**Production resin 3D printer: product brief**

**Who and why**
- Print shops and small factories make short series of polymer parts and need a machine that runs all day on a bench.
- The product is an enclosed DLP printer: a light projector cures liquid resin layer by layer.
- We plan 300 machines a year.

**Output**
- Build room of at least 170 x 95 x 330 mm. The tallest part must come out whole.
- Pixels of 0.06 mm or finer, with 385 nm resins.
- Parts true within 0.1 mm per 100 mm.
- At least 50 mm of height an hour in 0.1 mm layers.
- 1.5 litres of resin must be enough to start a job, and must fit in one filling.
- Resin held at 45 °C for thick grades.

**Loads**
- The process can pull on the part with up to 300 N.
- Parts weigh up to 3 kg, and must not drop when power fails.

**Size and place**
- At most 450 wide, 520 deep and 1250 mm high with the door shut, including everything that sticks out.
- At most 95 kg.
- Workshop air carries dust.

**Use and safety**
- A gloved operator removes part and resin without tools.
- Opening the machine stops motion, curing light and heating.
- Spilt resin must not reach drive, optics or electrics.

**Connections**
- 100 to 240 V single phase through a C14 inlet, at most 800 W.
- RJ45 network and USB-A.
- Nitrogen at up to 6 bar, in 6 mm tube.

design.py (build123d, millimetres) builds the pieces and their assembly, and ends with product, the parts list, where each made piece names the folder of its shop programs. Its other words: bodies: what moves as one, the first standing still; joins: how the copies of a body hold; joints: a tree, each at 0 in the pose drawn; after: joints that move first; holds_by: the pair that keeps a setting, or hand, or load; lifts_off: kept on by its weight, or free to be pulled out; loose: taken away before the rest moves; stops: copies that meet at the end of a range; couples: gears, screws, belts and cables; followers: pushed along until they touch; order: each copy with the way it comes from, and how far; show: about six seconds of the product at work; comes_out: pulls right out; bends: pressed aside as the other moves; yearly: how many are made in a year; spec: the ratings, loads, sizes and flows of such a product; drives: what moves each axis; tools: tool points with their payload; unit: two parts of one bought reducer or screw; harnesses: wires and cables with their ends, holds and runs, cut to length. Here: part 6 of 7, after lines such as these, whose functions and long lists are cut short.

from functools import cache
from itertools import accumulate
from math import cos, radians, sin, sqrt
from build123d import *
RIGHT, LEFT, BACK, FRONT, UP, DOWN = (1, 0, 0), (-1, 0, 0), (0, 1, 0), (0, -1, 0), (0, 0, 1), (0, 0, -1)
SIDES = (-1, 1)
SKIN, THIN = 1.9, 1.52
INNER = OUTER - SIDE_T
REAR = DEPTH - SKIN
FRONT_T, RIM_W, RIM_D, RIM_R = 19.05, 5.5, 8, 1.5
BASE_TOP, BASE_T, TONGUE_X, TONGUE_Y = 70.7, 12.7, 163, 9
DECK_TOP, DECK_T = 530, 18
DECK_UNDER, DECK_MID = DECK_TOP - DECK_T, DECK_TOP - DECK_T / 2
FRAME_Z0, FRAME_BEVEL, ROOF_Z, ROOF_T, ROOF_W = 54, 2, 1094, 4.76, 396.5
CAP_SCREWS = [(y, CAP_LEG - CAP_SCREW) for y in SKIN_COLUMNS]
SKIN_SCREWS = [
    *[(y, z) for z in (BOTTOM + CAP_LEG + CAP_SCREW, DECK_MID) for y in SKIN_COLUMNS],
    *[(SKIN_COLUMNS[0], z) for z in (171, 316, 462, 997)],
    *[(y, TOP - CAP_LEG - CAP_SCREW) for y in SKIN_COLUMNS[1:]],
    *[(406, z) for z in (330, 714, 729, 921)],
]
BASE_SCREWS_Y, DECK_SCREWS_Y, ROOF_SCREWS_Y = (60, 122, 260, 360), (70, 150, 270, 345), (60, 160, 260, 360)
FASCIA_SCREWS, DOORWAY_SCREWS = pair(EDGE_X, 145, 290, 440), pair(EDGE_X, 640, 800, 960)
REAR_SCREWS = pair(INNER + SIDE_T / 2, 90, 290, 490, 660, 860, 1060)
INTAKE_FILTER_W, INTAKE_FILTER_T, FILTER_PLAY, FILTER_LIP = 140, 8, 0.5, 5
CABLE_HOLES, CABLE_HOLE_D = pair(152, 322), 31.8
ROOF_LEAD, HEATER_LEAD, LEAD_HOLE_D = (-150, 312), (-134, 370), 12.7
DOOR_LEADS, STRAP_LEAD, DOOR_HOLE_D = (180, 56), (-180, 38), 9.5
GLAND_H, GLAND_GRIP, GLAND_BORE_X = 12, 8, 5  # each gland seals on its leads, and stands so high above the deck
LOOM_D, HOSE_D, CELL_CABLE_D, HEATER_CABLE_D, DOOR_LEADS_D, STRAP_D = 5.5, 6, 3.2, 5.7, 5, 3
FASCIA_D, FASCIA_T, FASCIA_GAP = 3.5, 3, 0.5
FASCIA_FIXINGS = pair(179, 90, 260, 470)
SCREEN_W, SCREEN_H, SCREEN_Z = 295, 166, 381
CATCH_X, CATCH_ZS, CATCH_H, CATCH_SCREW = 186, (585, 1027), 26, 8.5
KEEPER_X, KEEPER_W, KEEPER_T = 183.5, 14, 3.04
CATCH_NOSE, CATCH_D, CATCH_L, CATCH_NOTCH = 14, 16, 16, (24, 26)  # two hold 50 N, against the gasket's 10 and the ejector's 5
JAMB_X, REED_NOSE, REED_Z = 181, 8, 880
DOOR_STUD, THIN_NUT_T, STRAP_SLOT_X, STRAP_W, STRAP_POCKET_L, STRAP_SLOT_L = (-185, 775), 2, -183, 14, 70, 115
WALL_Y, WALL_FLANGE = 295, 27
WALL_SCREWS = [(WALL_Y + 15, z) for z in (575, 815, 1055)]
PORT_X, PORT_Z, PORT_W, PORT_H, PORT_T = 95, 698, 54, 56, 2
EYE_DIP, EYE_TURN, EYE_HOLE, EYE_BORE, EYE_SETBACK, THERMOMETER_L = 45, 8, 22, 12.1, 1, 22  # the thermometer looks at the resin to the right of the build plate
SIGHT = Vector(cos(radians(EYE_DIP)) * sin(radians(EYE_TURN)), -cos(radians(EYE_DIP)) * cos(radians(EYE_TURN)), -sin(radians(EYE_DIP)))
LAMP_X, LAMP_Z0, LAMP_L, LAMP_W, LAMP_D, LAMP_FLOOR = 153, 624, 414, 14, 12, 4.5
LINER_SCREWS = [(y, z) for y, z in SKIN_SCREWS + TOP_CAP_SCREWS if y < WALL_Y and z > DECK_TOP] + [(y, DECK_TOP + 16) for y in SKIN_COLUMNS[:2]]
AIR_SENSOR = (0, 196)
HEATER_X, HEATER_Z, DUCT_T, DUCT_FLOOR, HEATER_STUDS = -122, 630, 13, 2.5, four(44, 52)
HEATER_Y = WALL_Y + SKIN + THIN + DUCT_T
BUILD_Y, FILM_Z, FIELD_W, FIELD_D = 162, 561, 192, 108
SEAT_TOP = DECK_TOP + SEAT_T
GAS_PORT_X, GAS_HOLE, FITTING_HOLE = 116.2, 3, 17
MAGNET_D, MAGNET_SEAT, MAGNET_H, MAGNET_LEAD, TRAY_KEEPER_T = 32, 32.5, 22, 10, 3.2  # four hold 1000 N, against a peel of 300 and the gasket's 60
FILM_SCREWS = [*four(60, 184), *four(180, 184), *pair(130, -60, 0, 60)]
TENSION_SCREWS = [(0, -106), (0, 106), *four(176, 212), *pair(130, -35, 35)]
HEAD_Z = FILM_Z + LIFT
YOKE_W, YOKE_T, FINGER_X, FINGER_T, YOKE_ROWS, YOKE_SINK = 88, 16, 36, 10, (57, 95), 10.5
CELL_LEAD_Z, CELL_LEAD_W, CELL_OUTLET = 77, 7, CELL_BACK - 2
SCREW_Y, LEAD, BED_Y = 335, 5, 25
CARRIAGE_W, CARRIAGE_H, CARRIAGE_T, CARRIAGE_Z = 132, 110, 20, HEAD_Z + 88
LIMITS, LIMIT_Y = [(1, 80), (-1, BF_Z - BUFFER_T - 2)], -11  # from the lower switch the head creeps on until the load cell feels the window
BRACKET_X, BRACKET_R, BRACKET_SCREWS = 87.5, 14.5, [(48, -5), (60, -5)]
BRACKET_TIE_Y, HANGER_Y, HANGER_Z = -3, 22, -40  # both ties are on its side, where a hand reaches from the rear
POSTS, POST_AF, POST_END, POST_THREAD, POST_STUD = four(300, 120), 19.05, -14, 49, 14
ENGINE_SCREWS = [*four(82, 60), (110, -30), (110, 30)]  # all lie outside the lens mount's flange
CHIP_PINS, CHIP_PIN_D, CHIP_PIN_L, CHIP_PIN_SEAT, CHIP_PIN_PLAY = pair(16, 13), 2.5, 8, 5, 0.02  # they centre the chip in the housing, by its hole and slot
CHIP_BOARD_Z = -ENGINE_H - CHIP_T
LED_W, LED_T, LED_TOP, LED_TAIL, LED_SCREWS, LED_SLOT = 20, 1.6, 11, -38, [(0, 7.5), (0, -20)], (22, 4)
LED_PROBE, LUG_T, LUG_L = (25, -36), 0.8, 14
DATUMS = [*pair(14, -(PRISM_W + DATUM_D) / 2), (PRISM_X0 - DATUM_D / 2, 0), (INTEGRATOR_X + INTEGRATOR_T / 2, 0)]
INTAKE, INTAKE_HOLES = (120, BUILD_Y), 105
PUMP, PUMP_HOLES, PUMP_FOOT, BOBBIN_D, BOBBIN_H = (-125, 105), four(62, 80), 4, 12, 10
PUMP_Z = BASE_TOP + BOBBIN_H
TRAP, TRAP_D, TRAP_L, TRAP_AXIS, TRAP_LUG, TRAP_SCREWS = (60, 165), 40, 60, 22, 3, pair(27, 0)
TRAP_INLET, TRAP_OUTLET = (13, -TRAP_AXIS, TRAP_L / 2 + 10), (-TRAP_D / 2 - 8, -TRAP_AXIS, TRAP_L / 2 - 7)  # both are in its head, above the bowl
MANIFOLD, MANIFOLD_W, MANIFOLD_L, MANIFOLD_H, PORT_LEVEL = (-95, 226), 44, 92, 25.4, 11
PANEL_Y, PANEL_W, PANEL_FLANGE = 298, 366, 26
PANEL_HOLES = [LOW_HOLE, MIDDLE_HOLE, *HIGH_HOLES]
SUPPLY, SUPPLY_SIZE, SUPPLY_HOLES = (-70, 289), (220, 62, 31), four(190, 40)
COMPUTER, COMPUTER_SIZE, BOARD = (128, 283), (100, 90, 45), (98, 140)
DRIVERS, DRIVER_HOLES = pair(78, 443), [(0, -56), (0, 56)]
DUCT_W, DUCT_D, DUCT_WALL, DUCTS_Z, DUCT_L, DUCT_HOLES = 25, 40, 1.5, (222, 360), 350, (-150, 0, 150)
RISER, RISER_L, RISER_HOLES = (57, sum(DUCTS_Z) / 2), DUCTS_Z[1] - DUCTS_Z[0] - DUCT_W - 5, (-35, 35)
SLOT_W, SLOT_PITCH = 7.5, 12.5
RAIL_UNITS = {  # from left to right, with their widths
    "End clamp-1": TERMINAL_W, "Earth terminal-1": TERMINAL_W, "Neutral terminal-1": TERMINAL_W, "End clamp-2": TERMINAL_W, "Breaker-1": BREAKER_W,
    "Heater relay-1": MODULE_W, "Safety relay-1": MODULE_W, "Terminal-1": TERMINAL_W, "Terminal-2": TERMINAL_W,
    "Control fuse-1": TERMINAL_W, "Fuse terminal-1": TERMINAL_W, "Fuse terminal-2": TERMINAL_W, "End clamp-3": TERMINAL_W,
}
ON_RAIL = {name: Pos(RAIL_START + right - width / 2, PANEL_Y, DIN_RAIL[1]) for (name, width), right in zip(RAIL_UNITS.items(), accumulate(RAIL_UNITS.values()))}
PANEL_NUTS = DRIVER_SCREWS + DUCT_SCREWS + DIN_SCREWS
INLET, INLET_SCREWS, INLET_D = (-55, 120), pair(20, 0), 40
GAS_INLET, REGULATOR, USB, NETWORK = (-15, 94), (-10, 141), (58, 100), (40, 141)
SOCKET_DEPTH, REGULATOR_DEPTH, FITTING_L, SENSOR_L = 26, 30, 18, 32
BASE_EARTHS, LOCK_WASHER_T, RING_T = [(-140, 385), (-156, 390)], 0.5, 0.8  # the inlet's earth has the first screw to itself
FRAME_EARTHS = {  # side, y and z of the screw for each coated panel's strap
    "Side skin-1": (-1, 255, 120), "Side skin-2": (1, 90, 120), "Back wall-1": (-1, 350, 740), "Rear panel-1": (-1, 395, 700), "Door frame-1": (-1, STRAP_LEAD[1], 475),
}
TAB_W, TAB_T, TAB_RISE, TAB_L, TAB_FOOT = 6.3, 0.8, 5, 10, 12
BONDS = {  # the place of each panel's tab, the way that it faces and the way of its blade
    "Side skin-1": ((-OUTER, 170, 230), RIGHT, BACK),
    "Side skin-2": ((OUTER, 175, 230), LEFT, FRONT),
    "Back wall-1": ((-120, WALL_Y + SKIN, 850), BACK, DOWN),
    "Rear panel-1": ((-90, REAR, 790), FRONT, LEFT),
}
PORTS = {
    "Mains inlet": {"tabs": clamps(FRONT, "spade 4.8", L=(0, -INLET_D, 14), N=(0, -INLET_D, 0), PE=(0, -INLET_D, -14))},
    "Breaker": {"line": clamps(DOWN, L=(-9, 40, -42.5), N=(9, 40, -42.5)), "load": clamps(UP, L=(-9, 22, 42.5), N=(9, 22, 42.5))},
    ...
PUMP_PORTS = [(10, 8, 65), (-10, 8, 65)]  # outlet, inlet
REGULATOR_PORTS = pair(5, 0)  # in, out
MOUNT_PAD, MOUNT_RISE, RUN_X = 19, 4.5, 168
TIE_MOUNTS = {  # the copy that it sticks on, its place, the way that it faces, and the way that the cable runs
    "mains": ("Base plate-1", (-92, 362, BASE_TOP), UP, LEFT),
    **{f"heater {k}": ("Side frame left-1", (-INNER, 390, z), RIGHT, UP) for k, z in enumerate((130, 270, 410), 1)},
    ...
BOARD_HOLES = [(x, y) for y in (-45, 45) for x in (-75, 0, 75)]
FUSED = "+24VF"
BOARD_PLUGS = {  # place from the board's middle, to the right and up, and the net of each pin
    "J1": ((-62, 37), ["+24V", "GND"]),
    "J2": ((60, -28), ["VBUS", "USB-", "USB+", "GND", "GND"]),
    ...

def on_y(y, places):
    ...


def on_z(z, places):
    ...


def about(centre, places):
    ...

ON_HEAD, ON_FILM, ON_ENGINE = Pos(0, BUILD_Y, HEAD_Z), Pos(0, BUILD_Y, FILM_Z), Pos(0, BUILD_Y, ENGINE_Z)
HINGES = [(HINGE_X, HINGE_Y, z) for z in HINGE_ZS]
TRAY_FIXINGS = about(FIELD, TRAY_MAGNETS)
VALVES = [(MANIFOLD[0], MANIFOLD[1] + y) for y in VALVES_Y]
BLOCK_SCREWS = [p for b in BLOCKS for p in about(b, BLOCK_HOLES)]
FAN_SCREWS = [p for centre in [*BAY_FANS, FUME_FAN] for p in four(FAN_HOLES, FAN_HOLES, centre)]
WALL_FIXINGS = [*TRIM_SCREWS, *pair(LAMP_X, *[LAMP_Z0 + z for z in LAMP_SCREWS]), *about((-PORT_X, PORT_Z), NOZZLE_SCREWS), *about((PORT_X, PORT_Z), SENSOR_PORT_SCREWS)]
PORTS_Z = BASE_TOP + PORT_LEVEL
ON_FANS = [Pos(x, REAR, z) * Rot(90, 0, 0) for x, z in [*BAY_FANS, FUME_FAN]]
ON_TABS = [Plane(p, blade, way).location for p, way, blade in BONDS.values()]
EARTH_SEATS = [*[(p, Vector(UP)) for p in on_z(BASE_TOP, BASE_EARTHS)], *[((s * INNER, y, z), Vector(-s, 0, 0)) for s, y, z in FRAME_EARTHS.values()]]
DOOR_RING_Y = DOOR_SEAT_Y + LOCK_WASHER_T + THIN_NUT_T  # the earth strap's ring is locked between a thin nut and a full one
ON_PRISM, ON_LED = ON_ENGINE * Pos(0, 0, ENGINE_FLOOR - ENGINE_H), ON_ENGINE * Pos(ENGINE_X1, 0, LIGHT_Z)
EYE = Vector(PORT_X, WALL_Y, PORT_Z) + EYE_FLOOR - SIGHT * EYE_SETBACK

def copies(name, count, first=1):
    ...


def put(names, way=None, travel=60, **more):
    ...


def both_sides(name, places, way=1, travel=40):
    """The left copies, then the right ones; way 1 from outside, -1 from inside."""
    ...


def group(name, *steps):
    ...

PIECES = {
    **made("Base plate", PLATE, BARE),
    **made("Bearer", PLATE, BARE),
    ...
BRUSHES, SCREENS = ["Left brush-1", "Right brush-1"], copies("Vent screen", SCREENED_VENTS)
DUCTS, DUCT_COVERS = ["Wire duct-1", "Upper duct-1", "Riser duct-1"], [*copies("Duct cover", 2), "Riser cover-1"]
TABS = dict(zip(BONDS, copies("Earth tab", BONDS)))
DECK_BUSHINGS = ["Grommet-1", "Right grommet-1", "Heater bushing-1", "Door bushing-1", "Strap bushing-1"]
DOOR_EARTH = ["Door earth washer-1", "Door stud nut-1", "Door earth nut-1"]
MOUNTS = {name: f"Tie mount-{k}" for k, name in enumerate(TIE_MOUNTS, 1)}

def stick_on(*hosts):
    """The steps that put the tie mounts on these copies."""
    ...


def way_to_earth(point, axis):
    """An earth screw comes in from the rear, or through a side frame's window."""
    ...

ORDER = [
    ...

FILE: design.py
    put("Pump-1", UP),
    put(copies("Pump screw", 4), UP, 90),
    group(
        "valves",
        put("Manifold-1"),
        put("Relief valve-1", FRONT),
        put(["Bleed-1", "Vacuum relief-1"], UP),
        put(copies("Manifold fitting", 3), LEFT),
        put([*copies("Manifold fitting", 2, 4), "Pressure sensor-1"], RIGHT),
        put([*copies("Valve", 2), "Purge valve-1"], UP),
        put(copies("Valve screw", 6), UP),
    ),
    put("@valves", UP, 100),
    put(copies("Manifold screw", 2), UP, 120),
    # Projector
    group("lens", put(["Projection lens-1", "Rear lens-1", "Front lens-1"]), put("Focus lock-1", DOWN)),
    group("lamp house", put("LED heat sink-1"), put(["UV LED-1", "LED thermistor-1"], LEFT), put([*copies("LED screw", 2), "Thermistor screw-1"], LEFT)),
    group("chip sink", put("Chip heat sink-1"), put("Chip pad-1", UP)),
    group(
        "projector",
        put("Engine housing-1"),
        put(copies("Engine dowel", DATUMS) + copies("Chip pin", CHIP_PINS), DOWN),
        put(["Prism-1", "Prism wedge-1", "Relay lens-1"], UP, 80),
        *[put(name, RIGHT) for name in ("Integrator-1", "Condenser spacer-1", "Condenser lens-1", "Condenser retainer-1")],
        put("@lamp house", RIGHT),
        put(copies("LED sink screw", 4), RIGHT, 80),
        put("Mirror chip-1", DOWN),
        put("Chip board-1", DOWN),
        put("@chip sink", DOWN),
        *[put(copies(name, 4), DOWN) for name in ("Chip sleeve", "Chip spring", "Chip washer", "Chip screw")],
        put("Projector plate-1", UP),
        put("Lens mount-1", UP),
        put(copies("Mount screw", 4) + copies("Engine screw", ENGINE_SCREWS), UP),
        put("@lens", UP),
        put("Lens collar-1", UP),
    ),
    put(copies("Shroud half", 2), DOWN, 30),
    put(copies("Shroud screw", 4), DOWN, 30),
    put(copies("Projector post", 4), DOWN, 20),
    put(copies("Post nut", 4), DOWN, 40),
    put(copies("Post washer", 4), DOWN, 40),
    put("@projector", path=[[0, 0, -30], [0, -260, 0]]),
    put(copies("Post washer", 4, 5), DOWN, 20),
    put(copies("Post nut", 4, 5), DOWN, 20),
    # Chamber
    group(
        "back wall",
        put("Back wall-1"),
        put([*copies("Cover nut", 4), TABS["Back wall-1"]], BACK),
        put(copies("Heater stud", 4), FRONT),
        put(["Wall trim-1", *copies("Lamp channel", 2), "Gas nozzle-1", "Sensor port-1"], FRONT),
        put(copies("Wall fixing", WALL_FIXINGS), BACK),
        put(copies("Lamp", 2), FRONT),
        put(BRUSHES + SCREENS, BACK),
        *stick_on("Back wall-1"),
        put("Nozzle fitting-1", BACK),
        put("Resin thermometer-1", -SIGHT, 30),
        put("Heater guard-1", BACK),
        put("Heater duct-1", BACK),
        put("Heater-1", BACK),
        put(copies("Heater nut", 4), BACK, 80),
        put("Column cover-1", FRONT),
        put([*copies("Cover screw", 4), "Grease plug-1"], FRONT),
    ),
    put("@back wall", path=[[0, 0, 40], [0, -400, 0]]),
    put(copies("Wall shim", 2 * len(WALL_SCREWS)), BACK, 25),
    *both_sides("Wall screw", WALL_SCREWS, -1, 15),
    *stick_on("Side frame left-1"),
    put("Yoke-1", FRONT),
    put(copies("Yoke screw", 4), FRONT),
    group(
        "arm",
        put("Arm-1"),
        put("Socket pin-1", FRONT, 70),
        put("Load cell-1", BACK),
        put(copies("Cell screw", 4), FRONT, 80),
        put("Arm flange-1", BACK),
        put(copies("Cell screw", 4, 5), BACK),
    ),
    put("@arm", FRONT),
    put(copies("Arm screw", 4) + copies("Jack screw", 2), FRONT, 140),
    *both_sides("Liner standoff", LINER_SCREWS, -1, 15),
    put(["Liner left-1", "Liner right-1"], UP, 600),
    *both_sides("Liner screw", LINER_SCREWS, -1, 15),
    put("Roof plate-1", UP),
    put(copies("Roof screw", 2 * len(ROOF_SCREWS_Y)), UP),
    group("stay", put("Column stay-1"), put(copies("Stay nut", 2), DOWN, 10)),
    put("@stay", BACK),
    put(copies("Stay screw", 2), BACK),
    put(copies("Stay screw", 2, 3), UP),
    put("Air thermometer-1", UP),
    put("Sensor nut-1", UP, 20),
    put("Roof bushing-1", UP, 20),
    *stick_on("Roof plate-1", "Liner right-1", "Shroud half-1", "Engine housing-1"),
    put("Spill kerb-1", path=[[0, 0, 35], [0, -300, 0]]),
    put("@seat", path=[[0, 0, 60], [0, -300, 0]]),
    *[put(copies(name, 4), UP, 40) for name in ("Seat screw", "Magnet ring", "Tray magnet")],
    put(copies("Magnet screw", 2), path=[[0, 0, -60], [0, -150, 0]]),
    *[put(name, path=[[0, 0, -60], [s * 220, 0, 0]]) for name, s in zip(copies("Magnet screw", 2, 3), SIDES)],
    # Tray and head
    group("tray top", put("Tray upper-1"), *[put(name, DOWN) for name in ("Resin gasket-1", "Film-1", "Film clamp-1", copies("Film screw", FILM_SCREWS))]),
    group(
        "tray",
        put("Tray lower-1"),
        put(copies("Tray keeper", 4), DOWN),
        put(copies("Keeper screw", 4), DOWN),
        put("@tray top", UP),
        put(copies("Tension screw", TENSION_SCREWS), DOWN),
        put(copies("Tray handle", 2), UP),
        put(copies("Handle screw", 2), FRONT),
        put(copies("Handle screw", 2, 3), BACK),
    ),
    put("@tray", path=[[0, 0, 40], [0, -300, 0]]),
    group(
        "head",
        put("Build plate-1"),
        put("Head neck-1", UP),
        put(copies("Neck screw", 2), UP, 100),
        put("Head end plate-1", FRONT),
        put(["End plate screw-1", *copies("End plate flat screw", 2)], FRONT),
    ),
    put("@head", FRONT, 220),
    group("knob", put("Knob-1"), put("Knob stud-1", DOWN)),
    put("@knob", UP, 30),
    # Front, door and skins
    group(
        "front",
        put("Surround-1"),
        put(copies("Hinge fork", 2), FRONT),
        put(copies("Fork screw", 4), BACK),
        put([*copies("Catch magnet", 2), "Door interlock-1"], BACK),
        put(["Door ejector-1", "Ejector plunger-1"], BACK),
        put("Door gasket-1", FRONT),
        put("Screen bridge-1", BACK),
        put(copies("Screen screw", 4), BACK),
        put("Touchscreen-1", FRONT),
        put(copies("Screen screw", 4, 5), BACK),
    ),
    put("@front", FRONT),
    put(copies("Surround long screw", FASCIA_SCREWS) + copies("Surround screw", DOORWAY_SCREWS), FRONT),
    put(DECK_BUSHINGS, UP, 15),  # they are slit, and close round the leads that have been laid
    put("Fascia-1", FRONT),
    put(copies("Fascia screw", FASCIA_FIXINGS), FRONT),
    put("Printed part-1", in_place="poured"),  # the finished machine cures it from the tray's resin
    group(
        "door",
        put("Door frame-1"),
        put("Door earth stud-1", FRONT),
        put("Pane tape-1", BACK),
        put(["Door pane-1", *copies("Door keeper", 2), "Interlock magnet-1"], BACK),
        put("Pane film-1", BACK),
        put(copies("Catch plate", 2) + copies("Hinge leaf", 2), FRONT),
        put(copies("Catch screw", 4), FRONT),
        put(copies("Leaf screw", 2), BACK),
        *[put(name, BACK) for name in DOOR_EARTH],
    ),
    put("@door", RIGHT, 40, turn={"at": HINGES[0], "axis": DOWN, "angle": 90}),
    put(copies("Hinge washer", 4), LEFT, 20),
    put(copies("Hinge pin", 2), UP, 40),
    *[put(f"{name}-{k}", path=way_to_earth(*seat)) for k, seat in enumerate(EARTH_SEATS, 1) for name in ("Earth lock washer", "Earth screw")],
    put(DUCT_COVERS, BACK, 10),
    group("left skin", put("Side skin-1"), put(TABS["Side skin-1"], RIGHT)),
    put("@left skin", LEFT),
    group("right skin", put("Side skin-2"), put(TABS["Side skin-2"], LEFT)),
    put("@right skin", RIGHT),
    *both_sides("Skin screw", SKIN_SCREWS),
    put("Top cap-1", UP, 100),
    *both_sides("Top cap screw", CAP_SCREWS),
    group(
        "rear",
        put("Rear panel-1"),
        put([*copies("Filter nut", 4), TABS["Rear panel-1"]], FRONT),
        put(["Rear lining-1", *copies("Exhaust fan", 3)], FRONT),
        put(copies("Fan screw", FAN_SCREWS), BACK),
        put("Carbon filter-1", BACK),
        put("Filter cover-1", BACK),
        put(copies("Filter screw", 4), BACK),
    ),
    put("@rear", BACK, 80),
    put(copies("Rear screw", REAR_SCREWS) + copies("Lip screw", 2), BACK),
    put("Intake filter-1", BACK, INTAKE_FILTER_W + 10),
]


def joined(how, names, to):
    return [[name, to, how] for name in ([names] if isinstance(names, str) else names)]


# ---------------------------------------------------------------- Wiring
WIRED_AFTER, DUCT_LANE = "Surround screw-1", PANEL_Y + 24
PLACES = {
    **{f"{name}-1": Pos(x, PANEL_Y, z) for name, (x, z) in (("Power supply", SUPPLY), ("Computer", COMPUTER), ("Motor driver", DRIVERS[0]), ("LED driver", DRIVERS[1]))},
    **ON_RAIL,
    **{f"Lamp-{k}": Pos(s * LAMP_X, WALL_Y, LAMP_Z0) for k, s in enumerate(SIDES, 1)},
    **{name: Pos(x, y, BASE_TOP + MANIFOLD_H) for name, (x, y) in zip(("Valve-1", "Valve-2", "Purge valve-1"), VALVES)},
    **dict(zip(copies("Exhaust fan", 3), ON_FANS)),
    "Mains inlet-1": Pos(INLET[0], REAR, INLET[1]),
    "Touchscreen-1": Pos(0, FASCIA_D, SCREEN_Z),
    "Chip board-1": ON_ENGINE * Pos(0, 0, CHIP_BOARD_Z),
    "Heater-1": Pos(HEATER_X, HEATER_Y, HEATER_Z),
}


def xyz(point):
    return [round(v, 2) + 0 for v in point]


def plug(copy, name, unit=None):
    """The harness's end on one of a unit's PORTS."""
    port, place = PORTS[unit or copy.rpartition("-")[0]][name], PLACES[copy]
    ways = {key: xyz((place * Pos(port[key])).position - place.position) for key in ("out", "row")}
    pins = {"pins": {pin: xyz((place * Pos(p)).position) for pin, p in port["pins"].items()}} if "pins" in port else {}
    return {"on": copy, "by": port["by"], "at": xyz((place * Pos(port["at"])).position), **ways, **pins}


def end(copy, point, out, by="lead", **more):
    return {"on": copy, "by": by, "at": xyz(point), "out": out, **more}


def on_board(*refs):
    return {ref: {"board": "Control board-1", "ref": ref} for ref in refs}


def lead_plug(name):
    """The loom's half of the inline pair on a unit's own leads."""
    by, point, out = INLINE[name]
    return {"by": by, "at": xyz(point), "out": xyz(-Vector(out)), "mates": f"{name.capitalize()} leads.plug"}


def leads(name, ends, runs, wires, holds=None):
    """The leads that units come with: they are threaded first, and then get their housing."""
    by, point, out = INLINE[name]
    housing = {"by": by, "at": xyz(point), "out": out, "mates": f"Main loom.{name}", "fitted_in_place": True}
    return {"name": f"{name.capitalize()} leads", "after": WIRED_AFTER, "ends": {"plug": housing, **ends}, "holds": holds or {}, "runs": runs, "wires": wires}


def onward(wires, plug_name, *to):
    """The loom's wires to an inline pair, as they go on behind it."""
    own = [w for w in wires if w[2].startswith(plug_name + ".")]
    return [[net, "plug." + pin.rpartition(".")[2], unit_pin, *rest] for (net, _, pin, *rest), unit_pin in zip(own, to)]


def ties(bundles):
    """A tie on each mount that is named, round a bundle of the diameter given."""
    return {name: {"tie": MOUNTS[name], "at": xyz(Vector(TIE_MOUNTS[name][1]) + Vector(TIE_MOUNTS[name][2]) * (MOUNT_RISE + d / 2)), "along": TIE_MOUNTS[name][3]} for name, d in bundles.items()}


def sealed(copy, hole, side=0):
    """The hold in a gland of the deck: in its left or right bore, or its only one."""
    return {"by": copy, "after": copy, "at": [hole[0] + side * GLAND_BORE_X, hole[1], DECK_TOP + (GLAND_H - GLAND_GRIP) / 2], "along": UP}


def branch(point, along):
    return {"at": xyz(point), "along": along}


def slot(duct, k, out=0, y=DUCT_LANE):
    """A point in the lower (0) or upper (1) duct, in line with its slot k; out: above or below its middle."""
    return [k * SLOT_PITCH, y, DUCTS_Z[duct] + out]


def ducted(duct, *via):
    return {"via": list(via), "in": DUCTS[duct]}


def dressed(*via):
    return {"via": list(via), "dressed": True}


def covered(cover, *via):
    return {"via": list(via), "cover": cover}


def to_board(node, length, k, ref):
    """From the lower duct through its slot k, and down on to a plug."""
    x, z = about(BOARD, [BOARD_PLUGS[ref][0]])[0]
    return dressed(node, length, slot(0, k, -16), [x, PANEL_Y + 41, z + 14], [x, PANEL_Y + 41, z], ref)


def pin_of(ref, pin):
    """The net and the name of a pin of the control board."""
    return BOARD_PLUGS[ref][1][pin - 1], f"{ref}.{pin}"


def signal(ref, pin, to, colour, amps=0.02):
    net, start = pin_of(ref, pin)
    return [net, start, to, f"AWG{22 if net in (FUSED, 'GND') else 24} {colour}", amps]


def feed(ref, pin, to, watts, pins=(1, 2)):
    """Both wires of a 24 V load, sized for the board's fuse: the plus from the pin across, and the return."""
    across, amps = pin + len(BOARD_PLUGS[ref][1]) // 2, round(watts / 24, 2)
    return [[*pin_of(ref, across), f"{to}.{pins[0]}", "AWG22 red", amps], [*pin_of(ref, pin), f"{to}.{pins[1]}", "AWG22 black", amps]]


def cord(name, kind, d, a, b, way, holds=None):
    """A ready-made cable or a hose between two ends."""
    return {"name": name, "after": WIRED_AFTER, "ends": {"a": a, "b": b}, "holds": holds or {}, "runs": [["a", *way, "b"]], "cables": [{"kind": kind, "d": d, "from": "a", "to": "b"}]}


def hose(name, a, b, way, holds=None):
    return cord(name, "PU hose 6x4", HOSE_D, end(*a, "fitting"), end(*b, "fitting"), way, holds)

def manifold_port(k, side):
    copy = f"Manifold fitting-{k + 1 if side < 0 else k + 3}"
    return copy, (MANIFOLD[0] + side * (MANIFOLD_W / 2 + FITTING_L), VALVES[k][1], PORTS_Z), (side, 0, 0)


def regulator_port(k):
    return "Gas regulator-1", (REGULATOR[0] + REGULATOR_PORTS[k][0], REAR - REGULATOR_DEPTH, REGULATOR[1]), FRONT


def pump_port(k):
    return "Pump-1", Vector(*PUMP, PUMP_Z) + PUMP_PORTS[k], BACK


def trap_port(port, out):
    return "Resin trap-1", Vector(TRAP[0], PANEL_Y - SKIN, TRAP[1]) + port, out


def frame_earth(host):
    side, y, z = FRAME_EARTHS[host]
    return end(f"Side frame {'left' if side < 0 else 'right'}-1", (side * INNER, y, z), UP, "ring M4", row=(-side, 0, 0))


def strap(k, length):
    """Earths a coated panel from the frame, with the slack to plug it on before the panel is shut."""
    host, (*_, blade) = list(BONDS.items())[k]
    ends = {"frame": frame_earth(host), "tab": end(TABS[host], (ON_TABS[k] * Pos(TAB_L, 0, TAB_RISE)).position, blade, "spade 6.3")}
    return {"name": f"Earth strap {k + 1}", "after": WIRED_AFTER, "ends": ends, "runs": [["frame", length, "tab"]], "wires": [["PE", "frame.1", "tab.1", EARTH, 0]]}


LIVE, NEUTRAL, EARTH = "1.5 mm2 brown", "1.5 mm2 blue", "1.5 mm2 green-yellow"
HEATER_LIVE, HEATER_NEUTRAL, HEATER_EARTH = "0.75 mm2 brown", "0.75 mm2 blue", "0.75 mm2 green-yellow"
PLUS, MINUS, THIN_PLUS, THIN_MINUS = "1.5 mm2 red", "1.5 mm2 black", "0.75 mm2 red", "0.75 mm2 black"
HEAVY_PLUS, HEAVY_MINUS = "2.5 mm2 red", "2.5 mm2 black"  # ahead of the fuses
CELL_LEAD = HEAD_Z + CELL_LEAD_Z
MAGNET_LEADS = on_z(SEAT_TOP - MAGNET_H, [(x + MAGNET_LEAD, y) for x, y in TRAY_FIXINGS])
INLINE = {  # housing, place, and the way to the unit
    **{f"tray {k}": ("JST SM 2", (x + 34, y, DECK_UNDER - 14), LEFT) for k, (x, y, z) in enumerate(MAGNET_LEADS, 1)},
    "door": ("Micro-Fit 2x4", (DOOR_LEADS[0] - 6, DOOR_LEADS[1] + 26, DECK_UNDER - 32), FRONT),
    "projector": ("Micro-Fit 2x2", (118, 240, 212), LEFT),
    "brake": ("Micro-Fit 2x1", (0, 366, 385), BACK),
}

MAINS_IN = {
    "name": "Inlet and heater", "after": WIRED_AFTER,
    "ends": {
        "inlet": plug("Mains inlet-1", "tabs"), "breaker": plug("Breaker-1", "line"), "relay": plug("Heater relay-1", "load"), "heater": plug("Heater-1", "plug"),
        "n": plug("Neutral terminal-1", "foot", "Terminal"), "pe": plug("Earth terminal-1", "foot", "Terminal"),
        **{name: end("Base plate-1", p, FRONT, "ring M4", row=UP) for name, p in zip(("frame", "bond"), on_z(BASE_TOP, BASE_EARTHS))},
        "jacket": {"by": "strip", "at": xyz(Vector(TIE_MOUNTS["heater 1"][1]) + (MOUNT_RISE + HEATER_CABLE_D / 2, 0, -22)), "along": UP},
    },
    "holds": {
        **ties({"mains": 6, **dict.fromkeys(("heater 1", "heater 2", "heater 3"), HEATER_CABLE_D)}),
        "floor": branch((-122, 355, 80), LEFT), "corner": branch((-150, 355, 80), LEFT), "gland": sealed("Heater bushing-1", HEATER_LEAD),
    },
    "runs": [
        ["inlet", 70, [-58, 358, 100], "mains", 33, "floor", 29, "corner"],
        ["floor", 32, "relay"], ["floor", 32, "frame"], ["floor", 29, "breaker"],
        ["corner", 28, "bond"], ["corner", 47, "n"], ["corner", 47, "pe"], ["corner", 68, [-174, 372, 82], "jacket"],
        ["jacket", 22, "heater 1", 141, "heater 2", 141, "heater 3", 140, "gland", 63, "heater"],
    ],
    "wires": [
        ["L", "inlet.L", "breaker.L", LIVE, 3.1], ["N", "inlet.N", "breaker.N", NEUTRAL, 3.1], ["PE", "inlet.PE", "frame.1", EARTH, 0], ["PE", "bond.1", "pe.E", EARTH, 0],
        ["L3", "relay.T", "jacket.1", HEATER_LIVE, 1.3], ["PE", "pe.F", "jacket.2", HEATER_EARTH, 0], ["N2", "n.E", "jacket.3", HEATER_NEUTRAL, 1.3],
    ],
    "cables": [{"kind": "3x0.75 mains cable", "d": HEATER_CABLE_D, "from": "jacket", "to": "heater", "cores": [
        ["L3", "1", "1", "brown", 1.3], ["PE", "2", "2", "green-yellow", 0], ["N2", "3", "3", "blue", 1.3]]}],
}
MAINS = {
    "name": "Mains", "after": WIRED_AFTER,
    "ends": {
        "breaker": plug("Breaker-1", "load"), "relay": plug("Heater relay-1", "line"), "supply": plug("Power supply-1", "in"),
        "n": plug("Neutral terminal-1", "top", "Terminal"), "pe": plug("Earth terminal-1", "top", "Terminal"),
    },
    "holds": {"d1": branch(slot(0, -12), RIGHT), "d2": branch(slot(0, -10.5), RIGHT)},
    "runs": [
        ducted(0, "d1", 19, "d2"), dressed("d1", 32, slot(0, -12, 16), "supply"), dressed("d1", 53, slot(0, -12.5, -16), "n"), dressed("d1", 57, slot(0, -13, -16), "pe"),
        dressed("d2", 35, slot(0, -10.5, -16), "breaker"), dressed("d2", 48, slot(0, -9, -16), "relay"),
    ],
    "wires": [
        ["L2", "breaker.L", "supply.L", LIVE, 1.8], ["L2", "breaker.L", "relay.L", LIVE, 1.3],
        ["N2", "breaker.N", "n.A", NEUTRAL, 3.1], ["N2", "n.B", "supply.N", NEUTRAL, 1.8], ["PE", "pe.A", "supply.PE", EARTH, 0],
    ],
}
STRAPS = [strap(k, length) for k, length in enumerate((145, 145, 125, 150))]
DOOR_STRAP = {  # it runs along the hinge; when the door shuts, its slack bows back through the surround's slot, behind the liner
    "name": "Door earth strap", "after": "Hinge pin-1",
    "ends": {
        "frame": {**frame_earth("Door frame-1"), "fitted_in_place": True},
        "door": end("Door earth stud-1", *on_y(DOOR_RING_Y, [DOOR_STUD]), DOWN, "ring M4", row=BACK, after="Door stud nut-1"),
    },
    "holds": {**ties({"strap": STRAP_D}), "gland": sealed("Strap bushing-1", STRAP_LEAD)},
    "runs": [["frame", 48, "gland", 90, "strap", 205, [-182, 80, 675], "door"]],
    "wires": [["PE", "frame.1", "door.1", "1.5 mm2 flex green-yellow", 0]],
}
MOTOR_LEADS = {
    "name": "Motor", "after": WIRED_AFTER,
    "ends": {"driver": plug("Motor driver-1", "phases"), "motor": end("Z motor case-1", (-28.5, SCREW_Y + 10, DECK_UNDER - 30), LEFT, row=UP)},
    "runs": [covered("twisted", "motor", 48, "driver")],
    "wires": [[net, f"motor.{k}", f"driver.{k}", f"AWG20 {colour}", 4] for k, (net, colour) in enumerate((("A+", "black"), ("A-", "white"), ("B+", "red"), ("B-", "blue")), 1)],
}
ENCODER_LEADS = {
    "name": "Encoder", "after": WIRED_AFTER,
    "ends": {"driver": plug("Motor driver-1", "encoder"), "encoder": end("Z motor case-1", (-27.5, SCREW_Y, DECK_UNDER - 105), LEFT, row=UP)},
    "runs": [covered("braid", "encoder", 55, [-45, 350, 410], "driver")],
    "wires": [
        [net, f"encoder.{k}", f"driver.{k}", f"AWG26 {colour}", 0.05]
        for k, (net, colour) in enumerate((("EA+", "brown"), ("EA-", "blue"), ("EB+", "yellow"), ("EB-", "grey"), ("E5V", "red"), ("E0V", "white")), 1)
    ],
}
LOWER_BAY = {
    "name": "Lower bay", "after": WIRED_AFTER,
    "ends": {
        **on_board("J4"), "chip": plug("Chip board-1", "power"), "v1": plug("Valve-1", "coil"), "v2": plug("Valve-2", "coil"), "v3": plug("Purge valve-1", "coil", "Valve"),
        "pump": end("Pump-1", (PUMP[0] + 12, PUMP[1] + 60, PUMP_Z + 36), BACK, row=UP),
        "pressure": end("Pressure sensor-1", (MANIFOLD[0] + MANIFOLD_W / 2 + SENSOR_L, VALVES[0][1], PORTS_Z), RIGHT, row=UP),
        "fan": end("Intake fan-1", (INTAKE[0] - 60, INTAKE[1] + 30, BASE_TOP + 14), LEFT, row=BACK),
    },
    "holds": {**ties({"valves": 7, "base": 4}), "b1": branch((-66, 255, 140), FRONT), "b2": branch((-62, 205, 122), FRONT)},
    "runs": [
        covered("ties", "J4", 145, [8, 332, 150], [-8, 312, 159], [-12, 288, 158], "valves", 47, "b1", 60, "b2", 80, "base"),
        ["b1", 23, "v3"], ["b1", 41, "v2"], ["b2", 26, "v1"], ["b2", 55, "chip"], ["b2", 75, "pump"], ["base", 50, "pressure"], ["base", 140, "fan"],
    ],
    "wires": [
        *feed("J4", 1, "pump", 15), *feed("J4", 2, "v1", 2), *feed("J4", 3, "v2", 2), *feed("J4", 4, "v3", 2), *feed("J4", 5, "fan", 5), *feed("J4", 6, "chip", 15),
        signal("J4", 15, "pressure.1", "orange"), signal("J4", 7, "pressure.2", "white"), signal("J4", 8, "pressure.3", "black"),
    ],
}
LOOM = {
    "name": "Main loom", "after": WIRED_AFTER,
    "ends": {
        **on_board("J1", "J3", "J5", "J6", "J7", "J9"), **{name: lead_plug(name) for name in INLINE},
        "supply": plug("Power supply-1", "out"), "plus": plug("Terminal-1", "top"), "minus": plug("Terminal-2", "top"),
        "fuse": plug("Control fuse-1", "top", "Fuse terminal"), "drive fuse": plug("Fuse terminal-1", "top"), "light fuse": plug("Fuse terminal-2", "top"),
        "safety": plug("Safety relay-1", "top"), "relay": plug("Heater relay-1", "coil"),
        "computer": plug("Computer-1", "power"), "screen": plug("Touchscreen-1", "power"), "drive": plug("Motor driver-1", "power"), "steps": plug("Motor driver-1", "signals"),
        "light": plug("LED driver-1", "power"), "gate": plug("LED driver-1", "gate"),
        **{f"fan {k}": plug(f"Exhaust fan-{k}", "plug") for k in (1, 2, 3)}, **{f"lamp {k}": plug(f"Lamp-{k}", "tabs") for k in (1, 2)},
        **{name: end(f"Limit switch-{k}", (s * (CARRIAGE_W / 2 + 30.8), SCREW_Y + LIMIT_Y, DECK_TOP + z), (s, 0, 0), row=BACK) for k, (name, (s, z)) in enumerate(zip(("home", "top"), LIMITS), 1)},
        "air": end("Air thermometer-1", (*AIR_SENSOR, ROOF_Z + 14), UP, row=RIGHT),
        "resin": end("Resin thermometer-1", EYE - SIGHT * THERMOMETER_L, xyz(-SIGHT), row=xyz(SIGHT.cross(Vector(UP)).normalized())),
    },
    "holds": {
        **{f"d{n}": branch(slot(0, k), RIGHT) for n, k in enumerate((-6, 0.5, RISER[0] / SLOT_PITCH, 7, 9, 11), 1)},
        **{f"u{n}": branch(slot(1, k), RIGHT) for n, k in enumerate((0, RISER[0] / SLOT_PITCH, 8), 1)},
        **ties({"left driver": 8, "right driver": 10, "left 1": 5, "left 2": 5, "left 3": 5, "left 4": 5, "left 5": 3, "right 1": 5, "right 2": 4, "right 3": 3, "right 4": 3, "roof": 2.5}),
        **ties({"front": 9, "down 1": 5, "down 2": 5, "deck 1": 7, "deck 2": 6, "deck 3": 6, "deck 4": 3.5, "deck 5": 2.5, "deck 6": 2.5}),
        "left gland": sealed("Grommet-1", CABLE_HOLES[0], 1), "right gland": sealed("Right grommet-1", CABLE_HOLES[1], -1),
    },
    "runs": [
        # On the electrics plate
        ducted(0, "d1", 81, "d2", 51, "d3", 30, "d4", 25, "d5", 25, "d6"), ducted(2, "d3", 138, [RISER[0], DUCT_LANE, DUCTS_Z[0] + 30], [RISER[0], DUCT_LANE, DUCTS_Z[1] - 30], "u2"), ducted(1, "u1", 57, "u2", 43, "u3"),
        dressed("d1", 51, slot(0, -5.4, -16), "plus"), dressed("d1", 53, slot(0, -5.1, -16), "minus"), dressed("d1", 34, slot(0, -6.5, -16), "safety"),
        dressed("d1", 60, slot(0, -4.4, -16), "fuse"), dressed("d1", 65, slot(0, -3.9, -16), "drive fuse"), dressed("d1", 70, slot(0, -3.4, -16), "light fuse"),
        dressed("d1", 61, slot(0, -8), slot(0, -8, -16), "relay"), dressed("d2", 33, slot(0, 0.5, 16), "supply"),
        to_board("d3", 68, 3.2, "J1"), to_board("d3", 65, 4.7, "J3"), to_board("d4", 66, 7, "J6"), to_board("d5", 66, 9, "J9"), to_board("d6", 66, 11, "J5"),
        dressed("d6", 74, slot(0, 12), slot(0, 12, -16), [156, 338, 191], [156, 338, 177], "J7"),
        dressed("u1", 53, slot(1, 0, 16), "brake"), dressed("u3", 22, slot(1, 8, -16), "computer"),
        dressed("u1", 171, slot(1, -10.9, 0, PANEL_Y + 16), "left driver"), dressed("u3", 70, slot(1, 10.7, 0, PANEL_Y + 16), "right driver"),
        ["left driver", 41, "drive"], ["left driver", 80, "steps"], ["left driver", 165, [-137, 345, 405], [-137, 385, 382], "fan 1"],
        ["right driver", 41, "light"], ["right driver", 80, "gate"], ["right driver", 170, [125, 345, 405], [90, 385, 382], "fan 2"],
        # Behind the chamber
        ["left driver", 140, "left gland", 65, "left 1", 135, "left 2", 141, "left 3", 111, "left 4", 91, "left 5", 148, [-151, 311, 1086], [-148, 310, 1106], "roof"],
        dressed("roof", 104, [-40, 240, 1106], [-12, 205, 1115], [0, 196, 1115], "air"),
        ["left 3", 225, "fan 3"], ["left 4", 87, "lamp 1"], ["left 4", 165, "top"],
        ["right driver", 140, "right gland", 65, "right 1", 135, "right 2", 141, "right 3", 111, "right 4", 87, "lamp 2"],
        ["right 1", 95, "home"], ["right 2", 102, "resin"],
        # Front bay and door post
        ["right driver", 135, [150, 322, 432], [158, 300, 441], [152, 280, 445], "front", 70, "deck 1", 75, "deck 2", 61, "deck 3"],
        ["deck 3", 50, "door"], ["deck 3", 65, "deck 4", 111, "deck 5", 50, "tray 1"], ["deck 4", 41, "tray 2"], ["deck 1", 135, "deck 6", 50, "tray 3"], ["deck 1", 50, "tray 4"],
        ["deck 3", 165, "screen"], covered("braid", "front", 140, [136, 278, 484], [150, 268, 440], "down 1", 118, "down 2", 115, [162, 268, 220], "projector"),
    ],
    "wires": [
        ["+24V IN", "supply.P1", "fuse.IN", HEAVY_PLUS, 5.6], ["+24V IN", "supply.P2", "drive fuse.IN", HEAVY_PLUS, 3.2], ["+24V IN", "supply.P3", "light fuse.IN", HEAVY_PLUS, 3],
        ["GND", "supply.M1", "J1.2", MINUS, 3.8], ["GND", "supply.M2", "computer.2", MINUS, 1.7], ["GND", "supply.M3", "minus.A", HEAVY_MINUS, 6.1],
        ["+24V", "fuse.OUT", "plus.A", PLUS, 5.6], ["+24V", "plus.B", "safety.A1", THIN_PLUS, 0.1], ["+24V", "plus.C", "J1.1", PLUS, 3.8], ["+24V", "plus.D", "computer.1", PLUS, 1.7],
        ["+24V T13", "drive fuse.OUT", "safety.T13", THIN_PLUS, 3.2], ["+24V T23", "light fuse.OUT", "safety.T23", THIN_PLUS, 3],
        ["GND", "minus.B", "safety.A2", THIN_MINUS, 0.1], ["GND", "minus.C", "drive.2", THIN_MINUS, 3], ["GND", "minus.D", "light.2", THIN_MINUS, 3],
        ["+24V DRIVE", "safety.T14", "drive.1", THIN_PLUS, 3], ["+24V LIGHT", "safety.T24", "light.1", THIN_PLUS, 3],
        ["LED+", "light.3", "projector.1", "AWG20 red", 4], ["LED-", "light.4", "projector.2", "AWG20 black", 4],
        ["NTC+", "gate.3", "projector.3", "AWG26 white", 0.01], ["NTC-", "gate.4", "projector.4", "AWG26 grey", 0.01],
        ["+24V DRIVE", "safety.T14", "brake.1", "AWG20 red", 0.21], [*pin_of("J3", 5), "brake.2", "AWG20 black", 0.21],
        *[[name, f"safety.{name}", f"door.{k}", f"AWG24 {colour}", 0.03] for k, (name, colour) in enumerate((("S11", "orange"), ("S12", "white"), ("S21", "violet"), ("S22", "grey")), 1)],
        *[signal("J3", pin, f"steps.{k}", colour) for k, (pin, colour) in enumerate(((1, "yellow"), (2, "white"), (3, "blue"), (4, "violet"), (8, "black")), 1)],
        signal("J3", 9, "gate.1", "orange"), signal("J3", 10, "gate.2", "black"),
        ["+24V LIGHT", "safety.T24", "relay.A1", "AWG20 red", 0.02], [*pin_of("J3", 6), "relay.A2", "AWG22 black", 0.02], *feed("J3", 7, "safety", 0.2, ("T41", "T42")),
        *[w for k in (1, 2, 3, 4) for w in feed("J5", k, f"tray {k}", 3.5)], *feed("J5", 5, "door", 1, (5, 6)), *feed("J5", 6, "door", 1, (7, 8)),
        *feed("J6", 1, "lamp 1", 5, "AK"), signal("J6", 6, "top.1", "brown"), signal("J6", 2, "top.2", "black"), signal("J6", 3, "top.3", "blue"),
        signal("J6", 4, "air.1", "white"), signal("J6", 8, "air.2", "black"),
        *feed("J7", 1, "lamp 2", 5, "AK"), signal("J7", 7, "home.1", "brown"), signal("J7", 2, "home.2", "black"), signal("J7", 4, "home.3", "blue"),
        signal("J7", 8, "resin.1", "brown"), signal("J7", 3, "resin.2", "white"), signal("J7", 9, "resin.3", "blue"), *feed("J7", 5, "screen", 10),
        *[w for k in (1, 2, 3) for w in feed("J9", k, f"fan {k}", 3)],
    ],
}
UNIT_LEADS = [
    *[leads(f"tray {k}", {"magnet": end(f"Tray magnet-{k}", p, DOWN, row=LEFT, pitch=2)}, [["magnet", 50, "plug"]], onward(LOOM["wires"], f"tray {k}", "magnet.1", "magnet.2"))
      for k, p in enumerate(MAGNET_LEADS, 1)],
    leads("brake", {"coil": end("Z motor case-1", (0, SCREW_Y + 27.5, DECK_UNDER - 88), BACK, row=RIGHT)}, [["coil", 58, "plug"]], onward(LOOM["wires"], "brake", "coil.1", "coil.2")),
    leads(
        "projector",
        {"led": end("UV LED-1", (ON_LED * Pos(-LED_T / 2, 0, LED_TAIL)).position, DOWN, row=BACK, pitch=10),
         "probe": end("LED thermistor-1", (ON_LED * Pos(-2, *LED_PROBE) * Pos(0, 0, -LUG_L)).position, DOWN, row=BACK)},
        [["plug", 60, "engine"], ["engine", 105, [95, 185, 146], [120, 166, 144], "led"], ["engine", 84, [98, 198, 138], "probe"]],
        onward(LOOM["wires"], "projector", "led.1", "led.2", "probe.1", "probe.2"),
        ties({"engine": 5}),
    ),
    leads(
        "door",
        {"interlock": end("Door interlock-1", (JAMB_X, FRONT_T + 26, REED_Z), BACK, row=UP),
         **{f"catch {k}": end(f"Catch magnet-{k}", (KEEPER_X, FRONT_T + CATCH_L, z), BACK, row=UP) for k, z in enumerate(CATCH_ZS, 1)}},
        [["plug", 65, "gland", 110, "door 1", 141, "door 2", 141, "door 3", 135, "catch 2"], ["door 1", 73, "catch 1"], ["door 2", 125, "interlock"]],
        onward(LOOM["wires"], "door", *[f"interlock.{k}" for k in (1, 2, 3, 4)], *[f"catch {k}.{pin}" for k in (1, 2) for pin in (1, 2)]),
        {**ties({"door 1": DOOR_LEADS_D, "door 2": 4.5, "door 3": 2.5}), "gland": sealed("Door bushing-1", DOOR_LEADS)},
    ),
]
CELL_CABLE = {
    "name": "Load cell", "after": WIRED_AFTER,
    "ends": {"J8": {**on_board("J8")["J8"], "fitted_in_place": True}, "cell": end("Load cell-1", (FINGER_X, BUILD_Y + CELL_OUTLET, CELL_LEAD), BACK)},
    "holds": {
        **ties(dict.fromkeys(("cell 1", "cell 2", "cell 3", "cell 4", "loop"), CELL_CABLE_D)), "gland": sealed("Right grommet-1", CABLE_HOLES[1], 1),
        "bracket": {"tie": "Cable bracket-1", "at": [BRACKET_X + (THIN + CELL_CABLE_D) / 2, SCREW_Y + BRACKET_TIE_Y, CELL_LEAD], "along": FRONT},
        "hanger": {"tie": "Cable bracket-1", "at": [BRACKET_X + (THIN + CELL_CABLE_D) / 2, SCREW_Y + HANGER_Y, CARRIAGE_Z + HANGER_Z], "along": DOWN},
    },
    "runs": [[
        "J8", 170, [174, 375, 175], "cell 1", 141, "cell 2", 155, "gland", 100, "cell 3", 161, "cell 4", 120, [181, 362, 835],
        "loop", 365, [135, 370, 690], "hanger", 44, "bracket", 107, [80, 310, CELL_LEAD], [52, 307, CELL_LEAD], [38, 296, CELL_LEAD], "cell",
    ]],
    "cables": [{"kind": "4x0.08 screened robot cable", "d": CELL_CABLE_D, "from": "J8", "to": "cell", "cores": [
        [net, str(k), str(k), colour, 0.02] for k, (net, colour) in enumerate(zip(BOARD_PLUGS["J8"][1], ("red", "green", "white", "black")), 1)]}],
}
DATA = [
    cord("Screen video", "HDMI cable", 5.5, plug("Computer-1", "screen"), plug("Touchscreen-1", "video"), [390, [165, 385, 370], [167, 320, 450], [166, 285, 450], [122, 215, 415], "video", 95], ties({"video": 5.5})),
    cord("Screen touch", "USB cable", 4, plug("Computer-1", "touch"), plug("Touchscreen-1", "touch"), [400, [140, 378, 360], [158, 322, 452], [157, 285, 452], [122, 215, 388], "touch", 105], ties({"touch": 4})),
    cord("Projector video", "HDMI cable", 5.5, plug("Computer-1", "projector"), plug("Chip board-1", "video"), [330, [60, 395, 260], [0, 350, 185], [-10, 310, 171], [-12, 280, 171]]),
    cord("Network", "Cat6", 5.5, plug("Computer-1", "network"), end("Network socket-1", (NETWORK[0], REAR - SOCKET_DEPTH, NETWORK[1]), FRONT, "RJ45", row=RIGHT), [200, [85, 388, 228], [50, 348, 175]]),
    cord("Panel USB", "USB cable", 4, plug("Computer-1", "panel"), end("USB socket-1", (USB[0], REAR - SOCKET_DEPTH, USB[1]), FRONT, "USB-A", row=RIGHT), [215, [122, 385, 225], [72, 348, 125]]),
    cord("Board USB", "USB cable", 4, plug("Computer-1", "board"), on_board("J2")["J2"], [180, [160, 388, 225], [158, 372, 135]]),
]
HOSES = [
    hose("Pressure hose", pump_port(0), manifold_port(0, -1), [165, [-135, 160, 145], [-162, 195, 112]]),
    hose("Vacuum hose", pump_port(1), manifold_port(1, -1), [188, [-155, 160, 148], [-168, 220, 114]]),
    hose("Trap hose", manifold_port(1, 1), trap_port(TRAP_OUTLET, LEFT), [180, [-15, 227, 90], [2, 238, 130], [8, 260, 175]]),
    hose("Window hose", trap_port(TRAP_INLET, UP), ("Window fitting-1", (GAS_PORT_X, BUILD_Y, DECK_TOP - FITTING_L), DOWN), [140, "window hose", 250, [118, 240, 440], [117, 180, 465]], ties({"window hose": HOSE_D})),
    hose("Inlet hose", ("Gas inlet-1", (GAS_INLET[0], REAR - SOCKET_DEPTH, GAS_INLET[1]), FRONT), regulator_port(0), [95, [-15, 358, 118]]),
    hose("Regulator hose", regulator_port(1), manifold_port(2, 1), [185, [-5, 345, 128], [-8, 297, 110], [-16, 264, 92]]),
    hose("Purge hose", manifold_port(2, -1), ("Nozzle fitting-1", (-PORT_X, WALL_Y + FITTING_L, PORT_Z), BACK),
         [145, [-162, 262, 110], "purge hose 1", 141, "purge hose 2", 220, [-164, 272, 415], [-162, 297, 445], [-157, 320, 490], "gland", 275, [-173, 330, 595], [-172, 342, 680], [-125, 352, 708]],
         {**ties({"purge hose 1": HOSE_D, "purge hose 2": HOSE_D}), "gland": sealed("Grommet-1", CABLE_HOLES[0], -1)}),
]
HARNESSES = [MAINS_IN, MAINS, *STRAPS, DOOR_STRAP, MOTOR_LEADS, ENCODER_LEADS, LOWER_BAY, LOOM, *UNIT_LEADS, CELL_CABLE, *DATA, *HOSES]

# Supplies, and what each one feeds
#   Mains 90 to 264 V, 700 W: Mains inlet > Breaker > Power supply, and > Heater relay > Heater. Earth to a screw in the Base plate,
#     and from a second one on to both; straps from the bare side frames earth both Side skins, Back wall, Rear panel and Door frame.
#     Both caps, Roof plate and Surround are left bare where they are screwed to the side frames.
#   24 V, 14.6 A, from Power supply: Control fuse of 7.5 A > Computer 1.7 A, the coil of Safety relay, and Control board 3.8 A, with its own fuse of 5 A;
#     a Fuse terminal of 5 A ahead of each of the relay's two contacts.
#   24 V through Safety relay, which Door interlock holds in: Motor driver 3 A > Z motor, with its encoder; LED driver 3 A > UV LED, with LED thermistor;
#     the motor's brake and the input of Heater relay, so that the brake closes and the heater stops whenever the door opens.
#   Control board outputs, 24 V: the brake's return, Pump, 2 Valves, Purge valve, 4 Tray magnets, 2 Catch magnets, 2 Lamps, 4 fans, Heater relay,
#     Touchscreen and Chip board; step, direction and enable to Motor driver; the gate of LED driver.
#   Control board inputs: Load cell (screened, in a loop to Cable bracket), 2 Limit switches, Pressure sensor, both thermometers, Safety relay.
#   Computer: video to Chip board and Touchscreen; USB to Control board, Touchscreen and USB socket; Cat6 to Network socket.
#   Hose 6 x 4: Pump outlet > Valve-1, Pump inlet > Valve-2, gallery with Bleed, Relief valve and Vacuum relief > head of Resin trap > Window fitting;
#     Gas inlet > Gas regulator > Purge valve > Nozzle fitting.
#   Warm air: Heater > lower left vent > chamber > five screened vents > Heater. The fume fan rests while the heater works, and clears the chamber before the door is released.
product = {
    "name": "Resin DLP production 3D printer",
    "yearly": 300,
    "pieces": PIECES,
    "bodies": {
        "frame": ["Base plate-1"],
        "carriage": [
            "Carriage-1", "Ball nut-1", "Cable bracket-1", "Yoke-1", "Load cell-1", "Arm flange-1", "Arm-1", *copies("Guide block", 4), *copies("Block screw", BLOCK_SCREWS),
            "Nut nipple-1", *copies("Block nipple", 4), *copies("Nut screw", 6), *copies("Bracket screw", 2), *copies("Yoke screw", 4), *copies("Cell screw", 8), *copies("Arm screw", 4),
            *copies("Jack screw", 2), "Socket pin-1",
        ],
        "screw": ["Ball screw-1", "Fixed bearing rings-1", "Screw locknut-1", "End bearing ring-1", "Coupling-1", "Z motor shaft-1", *copies("Hub screw", 2)],
        "knob": ["Knob-1", "Knob stud-1"],
        "head": ["Head neck-1", "Build plate-1", "Head end plate-1", *copies("Neck screw", 2), "End plate screw-1", *copies("End plate flat screw", 2)],
        "part": ["Printed part-1"],
        "tray": [
            "Tray upper-1", "Tray lower-1", "Film-1", "Resin gasket-1", "Film clamp-1", *copies("Tension screw", TENSION_SCREWS),
            *copies("Film screw", FILM_SCREWS), *copies("Tray keeper", 4), *copies("Keeper screw", 4), *copies("Handle screw", 4),
        ],
        "left handle": ["Tray handle-1"],
        "right handle": ["Tray handle-2"],
        "door": [
            "Door frame-1", "Pane tape-1", "Door pane-1", "Pane film-1", "Interlock magnet-1", *copies("Hinge leaf", 2), *copies("Leaf screw", 2), *copies("Catch plate", 2),
            *copies("Door keeper", 2), *copies("Catch screw", 4), "Door earth stud-1", *DOOR_EARTH,
        ],
        "plunger": ["Ejector plunger-1"],
        "filter": ["Intake filter-1"],
    },
    "joins": [
        *joined("glue", "Door gasket-1", "Surround-1"),
        *joined("glue", ["Pane film-1", "Pane tape-1"], "Door pane-1"),
        *joined("glue", "Spill kerb-1", "Deck-1"),
        *joined("glue", "Filter seal-1", "Bottom cap-1"),
        *joined("glue", "Rear lining-1", "Rear panel-1"),
        *joined("glue", "Resin thermometer-1", "Sensor port-1"),
        *joined("glue", ["Pane tape-1", "Interlock magnet-1"], "Door frame-1"),
        *joined("glue", ["Window bed-1", "Gas gasket-1", "Deck gasket-1"], "Window platform-1"),
        *joined("glue", "Window-1", "Window bed-1"),
        *joined("glue", "Knob stud-1", "Knob-1"),  # thread locker, here and in the next five lines
        *joined("glue", copies("Projector post", POSTS), "Deck-1"),
        *[[f"Fork screw-{k}", f"Hinge fork-{(k + 1) // 2}", "glue"] for k in (1, 2, 3, 4)],
        *joined("glue", copies("Handle screw", 4), "Tray upper-1"),
        *joined("glue", [*copies("Catch magnet", 2), "Door interlock-1", "Door ejector-1"], "Surround-1"),
        *[[f"{screw}-{k}", f"{host}-{k}", "glue"] for screw, host, count in (("Pump screw", "Pump mount", 4), ("Leaf screw", "Hinge leaf", 2), ("Magnet screw", "Tray magnet", 4)) for k in range(1, count + 1)],
        *joined("glue", "Buffer-1", "Fixed bearing-1"),
        *joined("glue", "Top buffer-1", "Stop bar-1"),
        *joined("glue", "Prism-1", "Engine housing-1"),
        *joined("glue", ["Prism wedge-1", "Relay lens-1"], "Prism-1"),
        *joined("glue", "Chip pad-1", "Chip heat sink-1"),
        *joined("glue", BRUSHES + SCREENS, "Back wall-1"),
        *[[tab, host, "weld"] for host, tab in TABS.items()],
        *joined("press", "Lens collar-1", "Projection lens-1"),
        *[[f"Lamp-{k}", f"Lamp channel-{k}", "glue"] for k in (1, 2)],
        *[[f"Hinge pin-{k}", f"Hinge fork-{k}", "press"] for k in (1, 2)],
        *joined("press", copies("Deck dowel", 4) + DECK_BUSHINGS, "Deck-1"),
        *joined("press", copies("Tray pin", 2), "Tray seat-1"),
        *joined("press", copies("Engine dowel", DATUMS) + copies("Chip pin", CHIP_PINS), "Engine housing-1"),
        *joined("press", "Socket pin-1", "Arm-1"),
        *joined("press", copies("Stay nut", 2), "Column stay-1"),
        *joined("snap", "Grease plug-1", "Column cover-1"),
        *joined("press", copies("Cover nut", 4) + copies("Heater stud", 4), "Back wall-1"),
        *joined("press", copies("Filter nut", 4), "Rear panel-1"),
        *joined("press", "Door earth stud-1", "Door frame-1"),
        *joined("press", copies("Board standoff", BOARD_HOLES) + copies("Plate nut", PANEL_NUTS) + copies("Trap nut", 2), "Electrics plate-1"),
        *joined("press", copies("Lip nut", 2) + copies("Inlet nut", 2), "Socket panel-1"),
        *joined("press", copies("Plate bushing", PANEL_HOLES), "Electrics plate-1"),
        *joined("press", "Roof bushing-1", "Roof plate-1"),
        *[[MOUNTS[name], mount[0], "glue"] for name, mount in TIE_MOUNTS.items()],
        *[[cover, duct, "snap"] for cover, duct in zip(DUCT_COVERS, DUCTS)],
        *joined("press", "End bearing ring-1", "Ball screw-1"),
        *joined("clamp", ["Z motor shaft-1", "Ball screw-1"], "Coupling-1"),
        *joined("clamp", list(RAIL_UNITS), "DIN rail-1"),
    ],
